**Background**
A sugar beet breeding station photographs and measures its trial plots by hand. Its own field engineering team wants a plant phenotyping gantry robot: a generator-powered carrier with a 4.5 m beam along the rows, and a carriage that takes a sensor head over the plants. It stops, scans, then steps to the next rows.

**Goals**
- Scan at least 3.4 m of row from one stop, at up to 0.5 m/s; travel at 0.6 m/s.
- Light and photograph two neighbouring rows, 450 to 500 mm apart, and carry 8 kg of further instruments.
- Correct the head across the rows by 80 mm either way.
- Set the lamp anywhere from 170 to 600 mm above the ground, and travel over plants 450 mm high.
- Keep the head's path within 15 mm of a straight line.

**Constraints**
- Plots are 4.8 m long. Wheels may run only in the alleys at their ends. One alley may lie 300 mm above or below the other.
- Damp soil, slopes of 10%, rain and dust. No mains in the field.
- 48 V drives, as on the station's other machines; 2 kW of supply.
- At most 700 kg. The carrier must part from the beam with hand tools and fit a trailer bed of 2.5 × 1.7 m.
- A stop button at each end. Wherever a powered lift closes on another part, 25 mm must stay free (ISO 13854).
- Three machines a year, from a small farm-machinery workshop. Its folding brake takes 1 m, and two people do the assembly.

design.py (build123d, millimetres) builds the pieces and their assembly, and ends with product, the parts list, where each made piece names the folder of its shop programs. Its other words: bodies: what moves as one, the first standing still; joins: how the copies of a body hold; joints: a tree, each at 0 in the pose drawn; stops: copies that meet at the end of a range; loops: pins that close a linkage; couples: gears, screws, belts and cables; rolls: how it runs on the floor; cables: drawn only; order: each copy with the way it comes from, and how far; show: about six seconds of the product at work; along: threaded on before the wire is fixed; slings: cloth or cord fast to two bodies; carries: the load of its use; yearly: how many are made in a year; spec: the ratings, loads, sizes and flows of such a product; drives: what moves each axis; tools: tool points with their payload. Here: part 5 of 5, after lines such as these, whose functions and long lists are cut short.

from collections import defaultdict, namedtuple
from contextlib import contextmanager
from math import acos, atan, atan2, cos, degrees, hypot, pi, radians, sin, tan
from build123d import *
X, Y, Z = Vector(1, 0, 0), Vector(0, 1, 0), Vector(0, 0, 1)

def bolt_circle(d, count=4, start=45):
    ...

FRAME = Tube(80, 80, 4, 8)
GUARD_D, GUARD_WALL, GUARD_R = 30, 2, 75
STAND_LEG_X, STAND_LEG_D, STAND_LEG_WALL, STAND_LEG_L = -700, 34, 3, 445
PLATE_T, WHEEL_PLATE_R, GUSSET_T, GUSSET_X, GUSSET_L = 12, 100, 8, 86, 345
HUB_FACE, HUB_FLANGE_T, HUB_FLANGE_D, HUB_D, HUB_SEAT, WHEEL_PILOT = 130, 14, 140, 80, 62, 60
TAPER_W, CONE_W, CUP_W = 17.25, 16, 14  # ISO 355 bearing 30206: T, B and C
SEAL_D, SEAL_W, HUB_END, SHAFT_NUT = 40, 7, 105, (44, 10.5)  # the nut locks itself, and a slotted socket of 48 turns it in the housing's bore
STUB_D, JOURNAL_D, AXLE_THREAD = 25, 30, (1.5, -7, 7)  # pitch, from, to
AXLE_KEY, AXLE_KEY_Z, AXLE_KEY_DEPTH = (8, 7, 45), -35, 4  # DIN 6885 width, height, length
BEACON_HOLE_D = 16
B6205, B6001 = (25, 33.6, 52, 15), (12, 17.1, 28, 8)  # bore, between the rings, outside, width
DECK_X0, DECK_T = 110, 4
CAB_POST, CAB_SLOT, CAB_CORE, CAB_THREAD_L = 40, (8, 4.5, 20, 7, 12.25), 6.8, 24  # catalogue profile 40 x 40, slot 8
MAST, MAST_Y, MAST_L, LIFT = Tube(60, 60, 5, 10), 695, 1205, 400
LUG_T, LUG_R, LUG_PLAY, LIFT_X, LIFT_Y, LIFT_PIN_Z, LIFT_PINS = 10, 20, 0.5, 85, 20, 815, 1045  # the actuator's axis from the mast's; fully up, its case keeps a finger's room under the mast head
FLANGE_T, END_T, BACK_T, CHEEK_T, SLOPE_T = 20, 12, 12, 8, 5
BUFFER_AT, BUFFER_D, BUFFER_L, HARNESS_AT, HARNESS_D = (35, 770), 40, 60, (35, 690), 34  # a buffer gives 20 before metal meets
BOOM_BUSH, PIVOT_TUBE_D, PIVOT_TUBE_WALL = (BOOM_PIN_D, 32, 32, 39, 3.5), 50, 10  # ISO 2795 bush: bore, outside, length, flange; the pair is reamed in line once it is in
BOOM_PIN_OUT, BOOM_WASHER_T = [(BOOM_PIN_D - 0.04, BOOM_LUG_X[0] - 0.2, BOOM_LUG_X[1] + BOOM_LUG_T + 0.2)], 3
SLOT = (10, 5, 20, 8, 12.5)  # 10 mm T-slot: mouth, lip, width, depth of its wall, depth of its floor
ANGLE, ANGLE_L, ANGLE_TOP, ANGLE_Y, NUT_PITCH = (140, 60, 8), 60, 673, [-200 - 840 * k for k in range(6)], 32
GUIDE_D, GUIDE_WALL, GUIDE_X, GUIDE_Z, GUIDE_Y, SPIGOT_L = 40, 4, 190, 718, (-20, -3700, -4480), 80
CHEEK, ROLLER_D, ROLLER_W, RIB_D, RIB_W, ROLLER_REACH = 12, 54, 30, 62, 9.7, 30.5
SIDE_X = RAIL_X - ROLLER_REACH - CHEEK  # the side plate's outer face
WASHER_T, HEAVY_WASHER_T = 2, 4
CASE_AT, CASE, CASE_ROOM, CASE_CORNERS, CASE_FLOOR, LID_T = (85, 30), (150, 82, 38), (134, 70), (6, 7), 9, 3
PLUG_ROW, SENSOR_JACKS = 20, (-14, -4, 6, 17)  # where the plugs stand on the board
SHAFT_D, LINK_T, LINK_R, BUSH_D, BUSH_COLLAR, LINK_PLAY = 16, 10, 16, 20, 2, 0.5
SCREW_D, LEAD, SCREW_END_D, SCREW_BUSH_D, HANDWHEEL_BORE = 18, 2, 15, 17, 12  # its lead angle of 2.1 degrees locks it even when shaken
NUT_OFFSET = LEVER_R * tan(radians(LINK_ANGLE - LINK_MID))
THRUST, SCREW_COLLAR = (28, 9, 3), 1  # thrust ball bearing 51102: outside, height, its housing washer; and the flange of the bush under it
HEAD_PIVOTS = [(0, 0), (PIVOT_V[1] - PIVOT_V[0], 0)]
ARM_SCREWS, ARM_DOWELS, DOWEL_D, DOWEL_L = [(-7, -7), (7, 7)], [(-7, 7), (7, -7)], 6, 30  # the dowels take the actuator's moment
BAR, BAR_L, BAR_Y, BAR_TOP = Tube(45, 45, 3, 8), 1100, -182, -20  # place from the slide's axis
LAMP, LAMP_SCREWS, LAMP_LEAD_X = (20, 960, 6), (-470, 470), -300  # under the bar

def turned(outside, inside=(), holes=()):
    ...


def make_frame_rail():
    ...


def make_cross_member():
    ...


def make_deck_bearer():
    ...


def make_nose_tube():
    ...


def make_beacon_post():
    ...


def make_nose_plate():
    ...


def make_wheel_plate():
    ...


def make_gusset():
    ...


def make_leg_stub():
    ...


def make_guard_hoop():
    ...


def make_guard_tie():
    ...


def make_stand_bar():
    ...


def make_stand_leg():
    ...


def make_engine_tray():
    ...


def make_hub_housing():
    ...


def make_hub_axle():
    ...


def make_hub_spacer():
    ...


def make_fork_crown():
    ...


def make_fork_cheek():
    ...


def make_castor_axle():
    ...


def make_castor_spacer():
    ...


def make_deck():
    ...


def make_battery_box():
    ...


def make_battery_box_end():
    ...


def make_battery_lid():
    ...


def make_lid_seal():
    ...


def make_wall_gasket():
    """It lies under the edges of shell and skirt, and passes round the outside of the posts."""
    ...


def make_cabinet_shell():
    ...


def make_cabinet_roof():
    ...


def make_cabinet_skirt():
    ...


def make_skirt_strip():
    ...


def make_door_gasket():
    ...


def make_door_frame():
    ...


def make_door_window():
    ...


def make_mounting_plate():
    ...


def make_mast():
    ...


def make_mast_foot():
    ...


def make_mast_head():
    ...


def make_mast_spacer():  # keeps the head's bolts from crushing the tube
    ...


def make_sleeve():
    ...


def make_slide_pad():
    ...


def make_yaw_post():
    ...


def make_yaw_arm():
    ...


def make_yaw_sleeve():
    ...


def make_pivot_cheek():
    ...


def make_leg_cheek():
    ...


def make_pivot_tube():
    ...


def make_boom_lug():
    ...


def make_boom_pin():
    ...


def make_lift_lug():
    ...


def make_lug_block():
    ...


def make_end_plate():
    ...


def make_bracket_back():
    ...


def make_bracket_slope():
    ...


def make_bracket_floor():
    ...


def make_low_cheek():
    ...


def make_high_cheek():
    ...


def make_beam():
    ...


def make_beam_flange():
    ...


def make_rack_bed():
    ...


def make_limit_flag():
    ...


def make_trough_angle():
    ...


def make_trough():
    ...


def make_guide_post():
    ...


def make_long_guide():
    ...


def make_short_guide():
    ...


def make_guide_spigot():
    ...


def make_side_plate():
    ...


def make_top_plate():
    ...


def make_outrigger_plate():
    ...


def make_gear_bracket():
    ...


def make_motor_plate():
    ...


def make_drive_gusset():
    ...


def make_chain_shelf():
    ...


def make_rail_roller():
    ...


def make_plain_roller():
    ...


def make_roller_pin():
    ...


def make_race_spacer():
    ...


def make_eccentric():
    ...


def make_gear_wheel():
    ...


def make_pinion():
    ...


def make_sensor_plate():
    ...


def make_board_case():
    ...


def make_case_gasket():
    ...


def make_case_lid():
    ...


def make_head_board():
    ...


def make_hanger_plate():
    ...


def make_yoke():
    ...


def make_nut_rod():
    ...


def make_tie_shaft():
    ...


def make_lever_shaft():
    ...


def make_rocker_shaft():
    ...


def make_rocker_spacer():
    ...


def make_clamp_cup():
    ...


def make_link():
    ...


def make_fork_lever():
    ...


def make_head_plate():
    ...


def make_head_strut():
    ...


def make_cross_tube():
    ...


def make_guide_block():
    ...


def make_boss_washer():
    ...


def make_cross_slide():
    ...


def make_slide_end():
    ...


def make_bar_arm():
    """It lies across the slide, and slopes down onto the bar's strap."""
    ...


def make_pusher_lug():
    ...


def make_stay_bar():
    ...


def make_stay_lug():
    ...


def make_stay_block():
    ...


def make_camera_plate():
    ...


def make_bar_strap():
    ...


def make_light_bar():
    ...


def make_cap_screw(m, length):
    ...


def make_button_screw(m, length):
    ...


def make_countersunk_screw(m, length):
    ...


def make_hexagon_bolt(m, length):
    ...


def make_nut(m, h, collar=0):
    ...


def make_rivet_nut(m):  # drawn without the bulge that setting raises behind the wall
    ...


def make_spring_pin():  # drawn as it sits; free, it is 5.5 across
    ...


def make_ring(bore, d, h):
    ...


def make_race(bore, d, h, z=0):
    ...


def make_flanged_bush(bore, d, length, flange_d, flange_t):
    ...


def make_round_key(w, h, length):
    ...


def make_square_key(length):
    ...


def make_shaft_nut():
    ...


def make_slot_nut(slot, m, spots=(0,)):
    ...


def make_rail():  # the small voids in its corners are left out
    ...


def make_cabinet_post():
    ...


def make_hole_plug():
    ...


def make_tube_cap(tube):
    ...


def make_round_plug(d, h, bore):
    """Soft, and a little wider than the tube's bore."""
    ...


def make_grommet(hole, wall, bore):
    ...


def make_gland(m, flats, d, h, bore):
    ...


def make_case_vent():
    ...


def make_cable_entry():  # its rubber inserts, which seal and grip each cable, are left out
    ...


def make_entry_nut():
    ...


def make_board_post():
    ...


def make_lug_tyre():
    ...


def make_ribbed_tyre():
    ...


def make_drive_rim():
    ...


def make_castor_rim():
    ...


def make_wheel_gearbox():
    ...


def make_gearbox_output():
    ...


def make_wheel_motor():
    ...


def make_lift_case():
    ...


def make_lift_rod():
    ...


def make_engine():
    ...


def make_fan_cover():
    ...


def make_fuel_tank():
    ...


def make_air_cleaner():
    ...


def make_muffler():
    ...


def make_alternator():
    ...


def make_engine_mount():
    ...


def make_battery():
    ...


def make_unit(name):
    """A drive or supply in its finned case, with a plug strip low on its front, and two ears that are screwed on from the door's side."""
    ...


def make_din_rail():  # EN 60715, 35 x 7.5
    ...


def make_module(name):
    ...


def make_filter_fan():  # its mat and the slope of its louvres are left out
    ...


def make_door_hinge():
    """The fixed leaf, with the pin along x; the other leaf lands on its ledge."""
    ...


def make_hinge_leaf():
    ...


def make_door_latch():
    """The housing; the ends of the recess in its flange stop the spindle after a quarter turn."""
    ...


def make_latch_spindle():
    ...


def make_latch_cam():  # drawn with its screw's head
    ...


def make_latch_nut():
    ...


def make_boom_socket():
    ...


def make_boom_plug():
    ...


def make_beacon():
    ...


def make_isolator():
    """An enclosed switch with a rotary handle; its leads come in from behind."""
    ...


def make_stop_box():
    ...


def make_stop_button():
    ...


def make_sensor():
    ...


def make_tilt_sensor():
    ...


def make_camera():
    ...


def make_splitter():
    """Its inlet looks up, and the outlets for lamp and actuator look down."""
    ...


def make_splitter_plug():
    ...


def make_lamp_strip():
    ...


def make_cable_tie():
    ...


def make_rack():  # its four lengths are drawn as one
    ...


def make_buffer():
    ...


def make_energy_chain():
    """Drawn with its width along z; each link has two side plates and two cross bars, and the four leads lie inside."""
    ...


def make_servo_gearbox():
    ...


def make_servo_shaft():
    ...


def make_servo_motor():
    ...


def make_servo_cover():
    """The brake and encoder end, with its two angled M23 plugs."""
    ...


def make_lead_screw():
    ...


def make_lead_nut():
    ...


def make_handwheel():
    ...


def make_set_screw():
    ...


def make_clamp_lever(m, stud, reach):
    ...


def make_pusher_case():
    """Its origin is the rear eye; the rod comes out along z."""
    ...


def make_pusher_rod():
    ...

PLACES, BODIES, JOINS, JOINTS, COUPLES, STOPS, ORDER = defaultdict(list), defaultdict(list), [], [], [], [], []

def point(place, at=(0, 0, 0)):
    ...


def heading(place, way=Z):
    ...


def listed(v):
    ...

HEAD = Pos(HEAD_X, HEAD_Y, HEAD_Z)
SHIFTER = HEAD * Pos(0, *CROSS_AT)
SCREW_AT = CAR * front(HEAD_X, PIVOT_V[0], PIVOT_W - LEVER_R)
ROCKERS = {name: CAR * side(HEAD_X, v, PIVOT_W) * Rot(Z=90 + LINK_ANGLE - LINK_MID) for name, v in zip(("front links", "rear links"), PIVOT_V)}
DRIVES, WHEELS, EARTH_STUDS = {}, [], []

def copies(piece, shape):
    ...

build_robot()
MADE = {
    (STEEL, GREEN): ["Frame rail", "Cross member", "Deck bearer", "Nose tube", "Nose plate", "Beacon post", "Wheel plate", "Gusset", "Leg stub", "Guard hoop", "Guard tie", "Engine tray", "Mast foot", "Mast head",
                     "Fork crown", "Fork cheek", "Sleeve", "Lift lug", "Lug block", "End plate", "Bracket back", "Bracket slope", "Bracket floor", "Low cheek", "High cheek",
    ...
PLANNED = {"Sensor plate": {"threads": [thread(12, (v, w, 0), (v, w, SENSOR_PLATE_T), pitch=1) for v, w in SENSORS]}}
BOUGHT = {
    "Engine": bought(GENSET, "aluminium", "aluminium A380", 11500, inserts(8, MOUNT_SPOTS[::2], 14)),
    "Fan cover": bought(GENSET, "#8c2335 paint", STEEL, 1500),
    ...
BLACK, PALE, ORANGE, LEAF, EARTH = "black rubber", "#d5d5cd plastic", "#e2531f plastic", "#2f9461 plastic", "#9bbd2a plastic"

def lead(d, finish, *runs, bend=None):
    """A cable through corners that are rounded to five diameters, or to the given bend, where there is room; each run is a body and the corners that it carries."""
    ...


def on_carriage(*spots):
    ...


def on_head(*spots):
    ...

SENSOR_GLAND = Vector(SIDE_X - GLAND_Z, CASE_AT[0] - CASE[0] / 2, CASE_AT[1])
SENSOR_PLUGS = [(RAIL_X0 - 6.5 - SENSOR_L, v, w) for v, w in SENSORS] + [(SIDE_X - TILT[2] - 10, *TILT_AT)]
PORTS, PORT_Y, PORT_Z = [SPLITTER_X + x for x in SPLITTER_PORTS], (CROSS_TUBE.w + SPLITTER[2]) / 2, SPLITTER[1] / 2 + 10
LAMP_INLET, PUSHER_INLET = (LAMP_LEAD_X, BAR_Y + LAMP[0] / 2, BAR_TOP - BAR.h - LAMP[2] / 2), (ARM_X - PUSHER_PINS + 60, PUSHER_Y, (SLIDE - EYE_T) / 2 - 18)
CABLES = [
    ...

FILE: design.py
    *(lead(3, BLACK, ("carriage", on_carriage((SIDE_X - CASE_FLOOR - 14, CASE_AT[0] - 44.5, CASE_AT[1] + jack), SENSOR_GLAND + (a, 22, b), SENSOR_GLAND + (a, -40, b), (-150, -50, 15), (-150, v, w), (x, v, w))))
      for (x, v, w), (a, b), jack in zip(SENSOR_PLUGS, bolt_circle(4.3), SENSOR_JACKS)),
    lead(5, BLACK, ("head", on_head((PORTS[1], PORT_Y, -PORT_Z), (PORTS[1], PORT_Y, -70), (*PUSHER_INLET[:2], -70), PUSHER_INLET))),
    lead(5, BLACK, ("head", on_head((PORTS[0], PORT_Y, -PORT_Z), (PORTS[0], PORT_Y, -65), (-120, -30, -65))),
         ("cross shift", on_head((-210, -90, -60), (LAMP_LEAD_X, -110, LAMP_INLET[2]), LAMP_INLET))),
]

if __name__ == "__main__":
    assembly = Compound(children=[
        *copies("Frame rail", make_frame_rail()),  # Frame rail
        *copies("Cross member", make_cross_member()),  # Cross member
        *copies("Deck bearer", make_deck_bearer()),  # Deck bearer
        *copies("Wheel plate", make_wheel_plate()),  # Wheel plate
        *copies("Gusset", make_gusset()),  # Gusset
        *copies("Nose tube", make_nose_tube()),  # Nose tube
        *copies("Nose plate", make_nose_plate()),  # Nose plate
        *copies("Beacon post", make_beacon_post()),  # Beacon post
        *copies("Mast foot", make_mast_foot()),  # Mast foot
        *copies("Mast", make_mast()),  # Mast
        *copies("Yaw post", make_yaw_post()),  # Yaw post
        *copies("Guard hoop", make_guard_hoop()),  # Guard hoop
        *copies("Engine tray", make_engine_tray()),  # Engine tray
        *copies("Stand bar", make_stand_bar()),  # Stand bar
        *copies("Stand leg", make_stand_leg()),  # Stand leg
        *copies("Guard tie", make_guard_tie()),  # Guard tie
        *copies("Guard plug", make_round_plug(GUARD_D - 1, 3, GUARD_D - 2 * GUARD_WALL)),  # Guard plug
        *copies("Stand foot", make_round_plug(STAND_LEG_D + 6, 10, STAND_LEG_D - 2 * STAND_LEG_WALL)),  # Stand foot
        *copies("Frame cap", make_tube_cap(FRAME)),  # Frame cap
        *copies("Rivet nut M6", make_rivet_nut(6)),  # Rivet nut M6
        *copies("Race washer", make_ring(6.4, 16, 1.6)),  # Race washer
        *copies("Beacon bush", make_flanged_bush(12, BEACON_HOLE_D, PLATE_T + 2, 20, 2)),  # Beacon bush
        *copies("Beacon", make_beacon()),  # Beacon
        *copies("Engine", make_engine()),  # Engine
        *copies("Fan cover", make_fan_cover()),  # Fan cover
        *copies("Fuel tank", make_fuel_tank()),  # Fuel tank
        *copies("Air cleaner", make_air_cleaner()),  # Air cleaner
        *copies("Muffler", make_muffler()),  # Muffler
        *copies("Alternator", make_alternator()),  # Alternator
        *copies("Engine mount", make_engine_mount()),  # Engine mount
        *copies("Hub housing", make_hub_housing()),  # Hub housing
        *copies("Bearing 30206 inner", make_race(JOURNAL_D, 46, CONE_W)),  # Bearing 30206 inner
        *copies("Bearing 30206 outer", make_race(46, HUB_SEAT, CUP_W, TAPER_W - CUP_W)),  # Bearing 30206 outer
        *copies("Hub spacer", make_hub_spacer()),  # Hub spacer
        *copies("Shaft seal", make_race(SEAL_D, HUB_SEAT, SEAL_W)),  # Shaft seal
        *copies("Hub axle", make_hub_axle()),  # Hub axle
        *copies("Shaft nut", make_shaft_nut()),  # Shaft nut
        *copies("Axle key", make_round_key(*AXLE_KEY)),  # Axle key
        *copies("Wheel gearbox", make_wheel_gearbox()),  # Wheel gearbox
        *copies("Gearbox output", make_gearbox_output()),  # Gearbox output
        *copies("Wheel motor", make_wheel_motor()),  # Wheel motor
        *copies("Drive rim", make_drive_rim()),  # Drive rim
        *copies("Lug tyre", make_lug_tyre()),  # Lug tyre
        *copies("Steering gearbox", make_wheel_gearbox()),  # Steering gearbox
        *copies("Steering output", make_gearbox_output()),  # Steering output
        *copies("Steering motor", make_wheel_motor()),  # Steering motor
        *copies("Fork crown", make_fork_crown()),  # Fork crown
        *copies("Fork cheek", make_fork_cheek()),  # Fork cheek
        *copies("Castor rim", make_castor_rim()),  # Castor rim
        *copies("Ribbed tyre", make_ribbed_tyre()),  # Ribbed tyre
        *copies("Castor axle", make_castor_axle()),  # Castor axle
        *copies("Bearing 6205 inner", make_race(*B6205[:2], B6205[3])),  # Bearing 6205 inner
        *copies("Bearing 6205 outer", make_race(*B6205[1:])),  # Bearing 6205 outer
        *copies("Castor spacer", make_castor_spacer()),  # Castor spacer
        *copies("Deck", make_deck()),  # Deck
        *copies("Cable entry", make_cable_entry()),  # Cable entry
        *copies("Entry nut", make_entry_nut()),  # Entry nut
        *copies("Nut M6", make_nut(6, 5.2)),  # Nut M6
        *copies("Lock nut M6", make_nut(6, 5.2, 1.8)),  # Lock nut M6
        *copies("Cabinet post", make_cabinet_post()),  # Cabinet post
        *copies("Post nut", make_slot_nut(CAB_SLOT, 5)),  # Post nut
        *copies("Wall gasket", make_wall_gasket()),  # Wall gasket
        *copies("Cabinet skirt", make_cabinet_skirt()),  # Cabinet skirt
        *copies("Door gasket", make_door_gasket()),  # Door gasket
        *copies("Skirt strip", make_skirt_strip()),  # Skirt strip
        *copies("Rivet nut M5", make_rivet_nut(5)),  # Rivet nut M5
        *copies("Rivet nut M4", make_rivet_nut(4)),  # Rivet nut M4
        *copies("Mounting plate", make_mounting_plate()),  # Mounting plate
        *copies("Wheel drive", make_unit("Wheel drive")),  # Wheel drive
        *copies("Computer", make_unit("Computer")),  # Computer
        *copies("Servo drive", make_unit("Servo drive")),  # Servo drive
        *copies("Lift drive", make_unit("Lift drive")),  # Lift drive
        *copies("Charger", make_unit("Charger")),  # Charger
        *copies("Converter", make_unit("Converter")),  # Converter
        *copies("DIN rail", make_din_rail()),  # DIN rail
        *copies("Line breaker", make_module("Line breaker")),  # Line breaker
        *copies("Residual breaker", make_module("Residual breaker")),  # Residual breaker
        *copies("Contactor", make_module("Contactor")),  # Contactor
        *copies("Precharge relay", make_module("Precharge relay")),  # Precharge relay
        *copies("Branch fuses", make_module("Branch fuses")),  # Branch fuses
        *copies("Safety relay", make_module("Safety relay")),  # Safety relay
        *copies("Network switch", make_module("Network switch")),  # Network switch
        *copies("Terminal strip", make_module("Terminal strip")),  # Terminal strip
        *copies("Cabinet shell", make_cabinet_shell()),  # Cabinet shell
        *copies("Isolator", make_isolator()),  # Isolator
        *copies("Battery switch", make_isolator()),  # Battery switch
        *copies("Door frame", make_door_frame()),  # Door frame
        *copies("Door window", make_door_window()),  # Door window
        *copies("Door hinge", make_door_hinge()),  # Door hinge
        *copies("Hinge leaf", make_hinge_leaf()),  # Hinge leaf
        *copies("Door latch", make_door_latch()),  # Door latch
        *copies("Latch spindle", make_latch_spindle()),  # Latch spindle
        *copies("Latch nut", make_latch_nut()),  # Latch nut
        *copies("Latch cam", make_latch_cam()),  # Latch cam
        *copies("Cabinet roof", make_cabinet_roof()),  # Cabinet roof
        *copies("Battery box", make_battery_box()),  # Battery box
        *copies("Battery box end", make_battery_box_end()),  # Battery box end
        *copies("Battery grommet", make_grommet(20, DECK_T, 17)),  # Battery grommet
        *copies("Battery", make_battery()),  # Battery
        *copies("Battery lid", make_battery_lid()),  # Battery lid
        *copies("Lid seal", make_lid_seal()),  # Lid seal
        *copies("Filter fan", make_filter_fan()),  # Filter fan
        *copies("Outlet filter", make_filter_fan()),  # Outlet filter
        *copies("Beam", make_beam()),  # Beam
        *copies("Beam flange", make_beam_flange()),  # Beam flange
        *copies("Rack bed", make_rack_bed()),  # Rack bed
        *copies("Rail", make_rail()),  # Rail
        *copies("Hole plug", make_hole_plug()),  # Hole plug
        *copies("Rack", make_rack()),  # Rack
        *copies("Slot nut", make_slot_nut(SLOT, 8, (-NUT_PITCH / 2, NUT_PITCH / 2))),  # Slot nut
        *copies("Flag nut", make_slot_nut(SLOT, 6)),  # Flag nut
        *copies("Limit flag", make_limit_flag()),  # Limit flag
        *copies("Trough angle", make_trough_angle()),  # Trough angle
        *copies("Trough", make_trough()),  # Trough
        *copies("Guide post", make_guide_post()),  # Guide post
        *copies("Guide spigot", make_guide_spigot()),  # Guide spigot
        *copies("Long guide", make_long_guide()),  # Long guide
        *copies("Rivet nut M8", make_rivet_nut(8)),  # Rivet nut M8
        *copies("Guide plug", make_round_plug(GUIDE_D - 1, 3, GUIDE_D - 2 * GUIDE_WALL)),  # Guide plug
        *copies("Short guide", make_short_guide()),  # Short guide
        *copies("Side plate", make_side_plate()),  # Side plate
        *copies("Link bush", make_flanged_bush(SHAFT_D, BUSH_D, CHEEK, 24, BUSH_COLLAR)),  # Link bush
        *copies("Eccentric", make_eccentric()),  # Eccentric
        *copies("Rail roller", make_rail_roller()),  # Rail roller
        *copies("Bearing 6001 inner", make_race(*B6001[:2], B6001[3])),  # Bearing 6001 inner
        *copies("Bearing 6001 outer", make_race(*B6001[1:])),  # Bearing 6001 outer
        *copies("Race spacer", make_race_spacer()),  # Race spacer
        *copies("Roller pin", make_roller_pin()),  # Roller pin
        *copies("Heavy washer", make_ring(8.4, 23, HEAVY_WASHER_T)),  # Heavy washer
        *copies("Yoke", make_yoke()),  # Yoke
        *copies("Screw bush", make_flanged_bush(SCREW_END_D, SCREW_BUSH_D, 17, 23, SCREW_COLLAR)),  # Screw bush
        *copies("Nut rod", make_nut_rod()),  # Nut rod
        *copies("Lead screw", make_lead_screw()),  # Lead screw
        *copies("Lead nut", make_lead_nut()),  # Lead nut
        *copies("Bearing 51102 inner", make_race(SCREW_END_D, THRUST[0], THRUST[1] - THRUST[2], THRUST[2])),  # Bearing 51102 inner
        *copies("Bearing 51102 outer", make_race(SCREW_END_D + 1, THRUST[0], THRUST[2])),  # Bearing 51102 outer
        *copies("Hanger plate", make_hanger_plate()),  # Hanger plate
        *copies("Handwheel", make_handwheel()),  # Handwheel
        *copies("Fork lever", make_fork_lever()),  # Fork lever
        *copies("Lever shaft", make_lever_shaft()),  # Lever shaft
        *copies("Lever pin", make_spring_pin()),  # Lever pin
        *copies("Rocker shaft", make_rocker_shaft()),  # Rocker shaft
        *copies("Rocker spacer", make_rocker_spacer()),  # Rocker spacer
        *copies("Sensor plate", make_sensor_plate()),  # Sensor plate
        *copies("Proximity switch", make_sensor()),  # Proximity switch
        *copies("Sensor nut", make_nut(12, 6)),  # Sensor nut
        *copies("Tilt sensor", make_tilt_sensor()),  # Tilt sensor
        *copies("Board case", make_board_case()),  # Board case
        *copies("Board post", make_board_post()),  # Board post
        *copies("Cable gland", make_gland(16, 19, 21.2, 25, 10)),  # Cable gland
        *copies("Sensor gland", make_gland(16, 19, 21.2, 25, 10)),  # Sensor gland
        *copies("Case vent", make_case_vent()),  # Case vent
        *copies("Sealing washer", make_ring(5.7, 10, 1)),  # Sealing washer
        *copies("Head board", make_head_board()),  # Head board
        *copies("Case gasket", make_case_gasket()),  # Case gasket
        *copies("Case lid", make_case_lid()),  # Case lid
        *copies("Cross tube", make_cross_tube()),  # Cross tube
        *copies("Head plate", make_head_plate()),  # Head plate
        *copies("Head strut", make_head_strut()),  # Head strut
        *copies("Stay lug", make_stay_lug()),  # Stay lug
        *copies("Stay block", make_stay_block()),  # Stay block
        *copies("Stay bar", make_stay_bar()),  # Stay bar
        *copies("Pusher lug", make_pusher_lug()),  # Pusher lug
        *copies("Camera plate", make_camera_plate()),  # Camera plate
        *copies("Guide block", make_guide_block()),  # Guide block
        *copies("Clamp lever", make_clamp_lever(8, 25, 45)),  # Clamp lever
        *copies("Boss washer", make_boss_washer()),  # Boss washer
        *copies("Splitter", make_splitter()),  # Splitter
        *copies("Splitter plug", make_splitter_plug()),  # Splitter plug
        *copies("Camera", make_camera()),  # Camera
        *copies("Cross slide", make_cross_slide()),  # Cross slide
        *copies("Slide end", make_slide_end()),  # Slide end
        *copies("Bar arm", make_bar_arm()),  # Bar arm
        *copies("Arm dowel", turned([(DOWEL_D, 0, DOWEL_L)])),  # Arm dowel
        *copies("Cross actuator", make_pusher_case()),  # Cross actuator
        *copies("Cross rod", make_pusher_rod()),  # Cross rod
        *copies("Light bar", make_light_bar()),  # Light bar
        *copies("Lamp strip", make_lamp_strip()),  # Lamp strip
        *copies("Bar cap", make_tube_cap(BAR)),  # Bar cap
        *copies("Cable tie", make_cable_tie()),  # Cable tie
        *copies("Bar strap", make_bar_strap()),  # Bar strap

        *copies("Tie shaft", make_tie_shaft()),  # Tie shaft
        *copies("Link key", make_square_key(LINK_T)),  # Link key
        *copies("Link", make_link()),  # Link
        *copies("Link washer", make_ring(6.4, 24, WASHER_T)),  # Link washer
        *copies("Clamp cup", make_clamp_cup()),  # Clamp cup
        *copies("Release lever", make_clamp_lever(6, 16, 63)),  # Release lever
        *copies("Top plate", make_top_plate()),  # Top plate
        *copies("Gear bracket", make_gear_bracket()),  # Gear bracket
        *copies("Gear wheel", make_gear_wheel()),  # Gear wheel
        *copies("Motor plate", make_motor_plate()),  # Motor plate
        *copies("Servo gearbox", make_servo_gearbox()),  # Servo gearbox
        *copies("Servo shaft", make_servo_shaft()),  # Servo shaft
        *copies("Servo motor", make_servo_motor()),  # Servo motor
        *copies("Servo cover", make_servo_cover()),  # Servo cover
        *copies("Pinion", make_pinion()),  # Pinion
        *copies("Pinion washer", make_ring(5.3, 20, WASHER_T)),  # Pinion washer
        *copies("Drive gusset", make_drive_gusset()),  # Drive gusset
        *copies("Chain shelf", make_chain_shelf()),  # Chain shelf
        *copies("Outrigger plate", make_outrigger_plate()),  # Outrigger plate
        *copies("Plain roller", make_plain_roller()),  # Plain roller
        *copies("Sleeve", make_sleeve()),  # Sleeve
        *copies("Yaw arm", make_yaw_arm()),  # Yaw arm
        *copies("Yaw sleeve", make_yaw_sleeve()),  # Yaw sleeve
        *copies("Pivot cheek", make_pivot_cheek()),  # Pivot cheek
        *copies("Leg cheek", make_leg_cheek()),  # Leg cheek
        *copies("Pivot tube", make_pivot_tube()),  # Pivot tube
        *copies("Pivot bush", make_flanged_bush(*BOOM_BUSH)),  # Pivot bush
        *copies("Slide pad", make_slide_pad()),  # Slide pad
        *copies("Nut M8", make_nut(8, 6.8)),  # Nut M8
        *copies("Lift lug", make_lift_lug()),  # Lift lug
        *copies("Lug block", make_lug_block()),  # Lug block
        *copies("Bracket back", make_bracket_back()),  # Bracket back
        *copies("High cheek", make_high_cheek()),  # High cheek
        *copies("End plate", make_end_plate()),  # End plate
        *copies("Low cheek", make_low_cheek()),  # Low cheek
        *copies("Bracket floor", make_bracket_floor()),  # Bracket floor
        *copies("Bracket slope", make_bracket_slope()),  # Bracket slope
        *copies("Boom lug", make_boom_lug()),  # Boom lug
        *copies("Boom pin", make_boom_pin()),  # Boom pin
        *copies("Pin washer", make_ring(11, 34, BOOM_WASHER_T)),  # Pin washer
        *copies("Boom socket", make_boom_socket()),  # Boom socket
        *copies("Boom plug", make_boom_plug()),  # Boom plug
        *copies("Stop box", make_stop_box()),  # Stop box
        *copies("Stop button", make_stop_button()),  # Stop button
        *copies("Buffer", make_buffer()),  # Buffer
        *copies("Harness bush", make_flanged_bush(30, HARNESS_D, END_T + 2, 40, 2)),  # Harness bush
        *copies("Leg stub", make_leg_stub()),  # Leg stub
        *copies("Mast head", make_mast_head()),  # Mast head
        *copies("Mast spacer", make_mast_spacer()),  # Mast spacer
        *copies("Lock nut M10", make_nut(10, 8.4, 3)),  # Lock nut M10
        *copies("Mast cap", make_tube_cap(MAST)),  # Mast cap
        *copies("Lift actuator", make_lift_case()),  # Lift actuator
        *copies("Lift rod", make_lift_rod()),  # Lift rod
        *copies("Lift shim", make_ring(12.2, 18, LUG_PLAY)),  # Lift shim
        *copies("Lock nut M12", make_nut(12, 10.8, 3.6)),  # Lock nut M12
        *copies("Energy chain", make_energy_chain()),  # Energy chain
        *copies("Lock nut M5", make_nut(5, 4.7, 1.5)),  # Lock nut M5
        *copies("Button screw M4x12", make_button_screw(4, 12)),  # Button screw M4x12
        *copies("Button screw M4x16", make_button_screw(4, 16)),  # Button screw M4x16
        *copies("Button screw M5x8", make_button_screw(5, 8)),  # Button screw M5x8
        *copies("Button screw M5x10", make_button_screw(5, 10)),  # Button screw M5x10
        *copies("Button screw M5x12", make_button_screw(5, 12)),  # Button screw M5x12
        *copies("Button screw M5x16", make_button_screw(5, 16)),  # Button screw M5x16
        *copies("Button screw M5x20", make_button_screw(5, 20)),  # Button screw M5x20
        *copies("Button screw M6x12", make_button_screw(6, 12)),  # Button screw M6x12
        *copies("Button screw M6x16", make_button_screw(6, 16)),  # Button screw M6x16
        *copies("Button screw M8x20", make_button_screw(8, 20)),  # Button screw M8x20
        *copies("Cap screw M3x6", make_cap_screw(3, 6)),  # Cap screw M3x6
        *copies("Cap screw M4x12", make_cap_screw(4, 12)),  # Cap screw M4x12
        *copies("Cap screw M4x20", make_cap_screw(4, 20)),  # Cap screw M4x20
        *copies("Cap screw M4x35", make_cap_screw(4, 35)),  # Cap screw M4x35
        *copies("Cap screw M5x10", make_cap_screw(5, 10)),  # Cap screw M5x10
        *copies("Cap screw M5x12", make_cap_screw(5, 12)),  # Cap screw M5x12
        *copies("Cap screw M5x16", make_cap_screw(5, 16)),  # Cap screw M5x16
        *copies("Cap screw M5x20", make_cap_screw(5, 20)),  # Cap screw M5x20
        *copies("Cap screw M5x25", make_cap_screw(5, 25)),  # Cap screw M5x25
        *copies("Cap screw M5x30", make_cap_screw(5, 30)),  # Cap screw M5x30
        *copies("Cap screw M5x60", make_cap_screw(5, 60)),  # Cap screw M5x60
        *copies("Cap screw M6x25", make_cap_screw(6, 25)),  # Cap screw M6x25
        *copies("Cap screw M6x35", make_cap_screw(6, 35)),  # Cap screw M6x35
        *copies("Cap screw M6x80", make_cap_screw(6, 80)),  # Cap screw M6x80
        *copies("Cap screw M8x20", make_cap_screw(8, 20)),  # Cap screw M8x20
        *copies("Cap screw M8x25", make_cap_screw(8, 25)),  # Cap screw M8x25
        *copies("Cap screw M8x45", make_cap_screw(8, 45)),  # Cap screw M8x45
        *copies("Cap screw M8x50", make_cap_screw(8, 50)),  # Cap screw M8x50
        *copies("Cap screw M10x35", make_cap_screw(10, 35)),  # Cap screw M10x35
        *copies("Countersunk screw M6x16", make_countersunk_screw(6, 16)),  # Countersunk screw M6x16
        *copies("Countersunk screw M8x30", make_countersunk_screw(8, 30)),  # Countersunk screw M8x30
        *copies("Hexagon bolt M6x12", make_hexagon_bolt(6, 12)),  # Hexagon bolt M6x12
        *copies("Hexagon bolt M6x16", make_hexagon_bolt(6, 16)),  # Hexagon bolt M6x16
        *copies("Hexagon bolt M6x20", make_hexagon_bolt(6, 20)),  # Hexagon bolt M6x20
        *copies("Hexagon bolt M6x25", make_hexagon_bolt(6, 25)),  # Hexagon bolt M6x25
        *copies("Hexagon bolt M8x12", make_hexagon_bolt(8, 12)),  # Hexagon bolt M8x12
        *copies("Hexagon bolt M8x20", make_hexagon_bolt(8, 20)),  # Hexagon bolt M8x20
        *copies("Hexagon bolt M8x25", make_hexagon_bolt(8, 25)),  # Hexagon bolt M8x25
        *copies("Hexagon bolt M10x25", make_hexagon_bolt(10, 25)),  # Hexagon bolt M10x25
        *copies("Hexagon bolt M10x90", make_hexagon_bolt(10, 90)),  # Hexagon bolt M10x90
        *copies("Hexagon bolt M12x20", make_hexagon_bolt(12, 20)),  # Hexagon bolt M12x20
        *copies("Hexagon bolt M12x25", make_hexagon_bolt(12, 25)),  # Hexagon bolt M12x25
        *copies("Hexagon bolt M12x30", make_hexagon_bolt(12, 30)),  # Hexagon bolt M12x30
        *copies("Hexagon bolt M12x60", make_hexagon_bolt(12, 60)),  # Hexagon bolt M12x60
        *copies("Set screw M5x8", make_set_screw()),  # Set screw M5x8
    ])

product = {
    "name": "Plant phenotyping gantry robot",
    "yearly": 3,
    "pieces": {**{name: {"folder": name.lower().replace(" ", "_"), "material": material, "finish": finish, **PLANNED.get(name, {})} for (material, finish), names in MADE.items() for name in names}, **BOUGHT},
    "bodies": dict(BODIES),
    "joins": JOINS,
    "joints": JOINTS,
    "loops": [{"between": ["head", "rear links"], "at": listed(point(HEAD, (0, *HEAD_PIVOTS[1]))), "axis": [1, 0, 0]},
              {"between": ["front links", "nut"], "type": "slot", "at": listed(point(SCREW_AT, (0, 0, -NUT_OFFSET))), "axis": [1, 0, 0], "along": listed(heading(ROCKERS["front links"], X))}],
    "couples": COUPLES,
    "stops": STOPS,
    "rolls": {"along": [1, 0, 0], "wheels": WHEELS},
    "slings": [["Energy chain-1", "beam", "carriage"]],
    # Wheels: 1.6 N m x 128 x 0.88. Steering: 0.8 N m x 256 x 0.88. Carriage: 1.27 N m x 10 x 0.9 on a pinion of 20 mm radius.
    # Cross shift: with 8 kg on the bar the fork takes 170 N and the blocks 320 N, so the slide drags with 125 N.
    # The lifts have no brake: their self-locking screws hold them
    # Peaks are the motors' own; the drives are set to stop at 180 N m a wheel, and at 900 N for the carriage
    "drives": [{"joint": name, "by": DRIVES[name], "rated": rated, "peak": peak, "speed": speed, "brake": brake} for name, rated, peak, speed, brake in (
        ("near wheel", 180, 360, 140, True), ("far wheel", 180, 360, 140, True), ("outer wheel", 180, 360, 140, True), ("steering", 180, 360, 60, True),
        ("lift", 4000, 5000, 12, True), ("leg", 4000, 5000, 12, True), ("carriage", 570, 1400, 600, True), ("cross shift", 450, 500, 100, False))],
    "tools": [{"on": "Light bar-1", "at": listed(point(SHIFTER, (0, BAR_Y, BAR_TOP))), "payload_kg": 8}],
    "cables": CABLES,
    "order": ORDER,
    "show": [{"move": {"lift": 220, "leg": 220, "steering": 20}, "seconds": 1}, {"move": {"roll": 480, "steering": 0}, "seconds": 1},
             {"move": {"lift": 0, "leg": 0, "boom": 0, "carriage": 1400, "handwheel": 2520}, "seconds": 1.5},
             {"move": {"carriage": -900, "cross shift": 90}, "seconds": 2.5, "steady": True}, {"move": {"boom": 0, "carriage": 0, "cross shift": -60, "handwheel": 0}, "seconds": 1}],
    "carries": [{"on": ["Light bar-1"], "newtons": 80}],
    "spec": {"grams": 620000, "volts": 48, "watts": 2000},
}
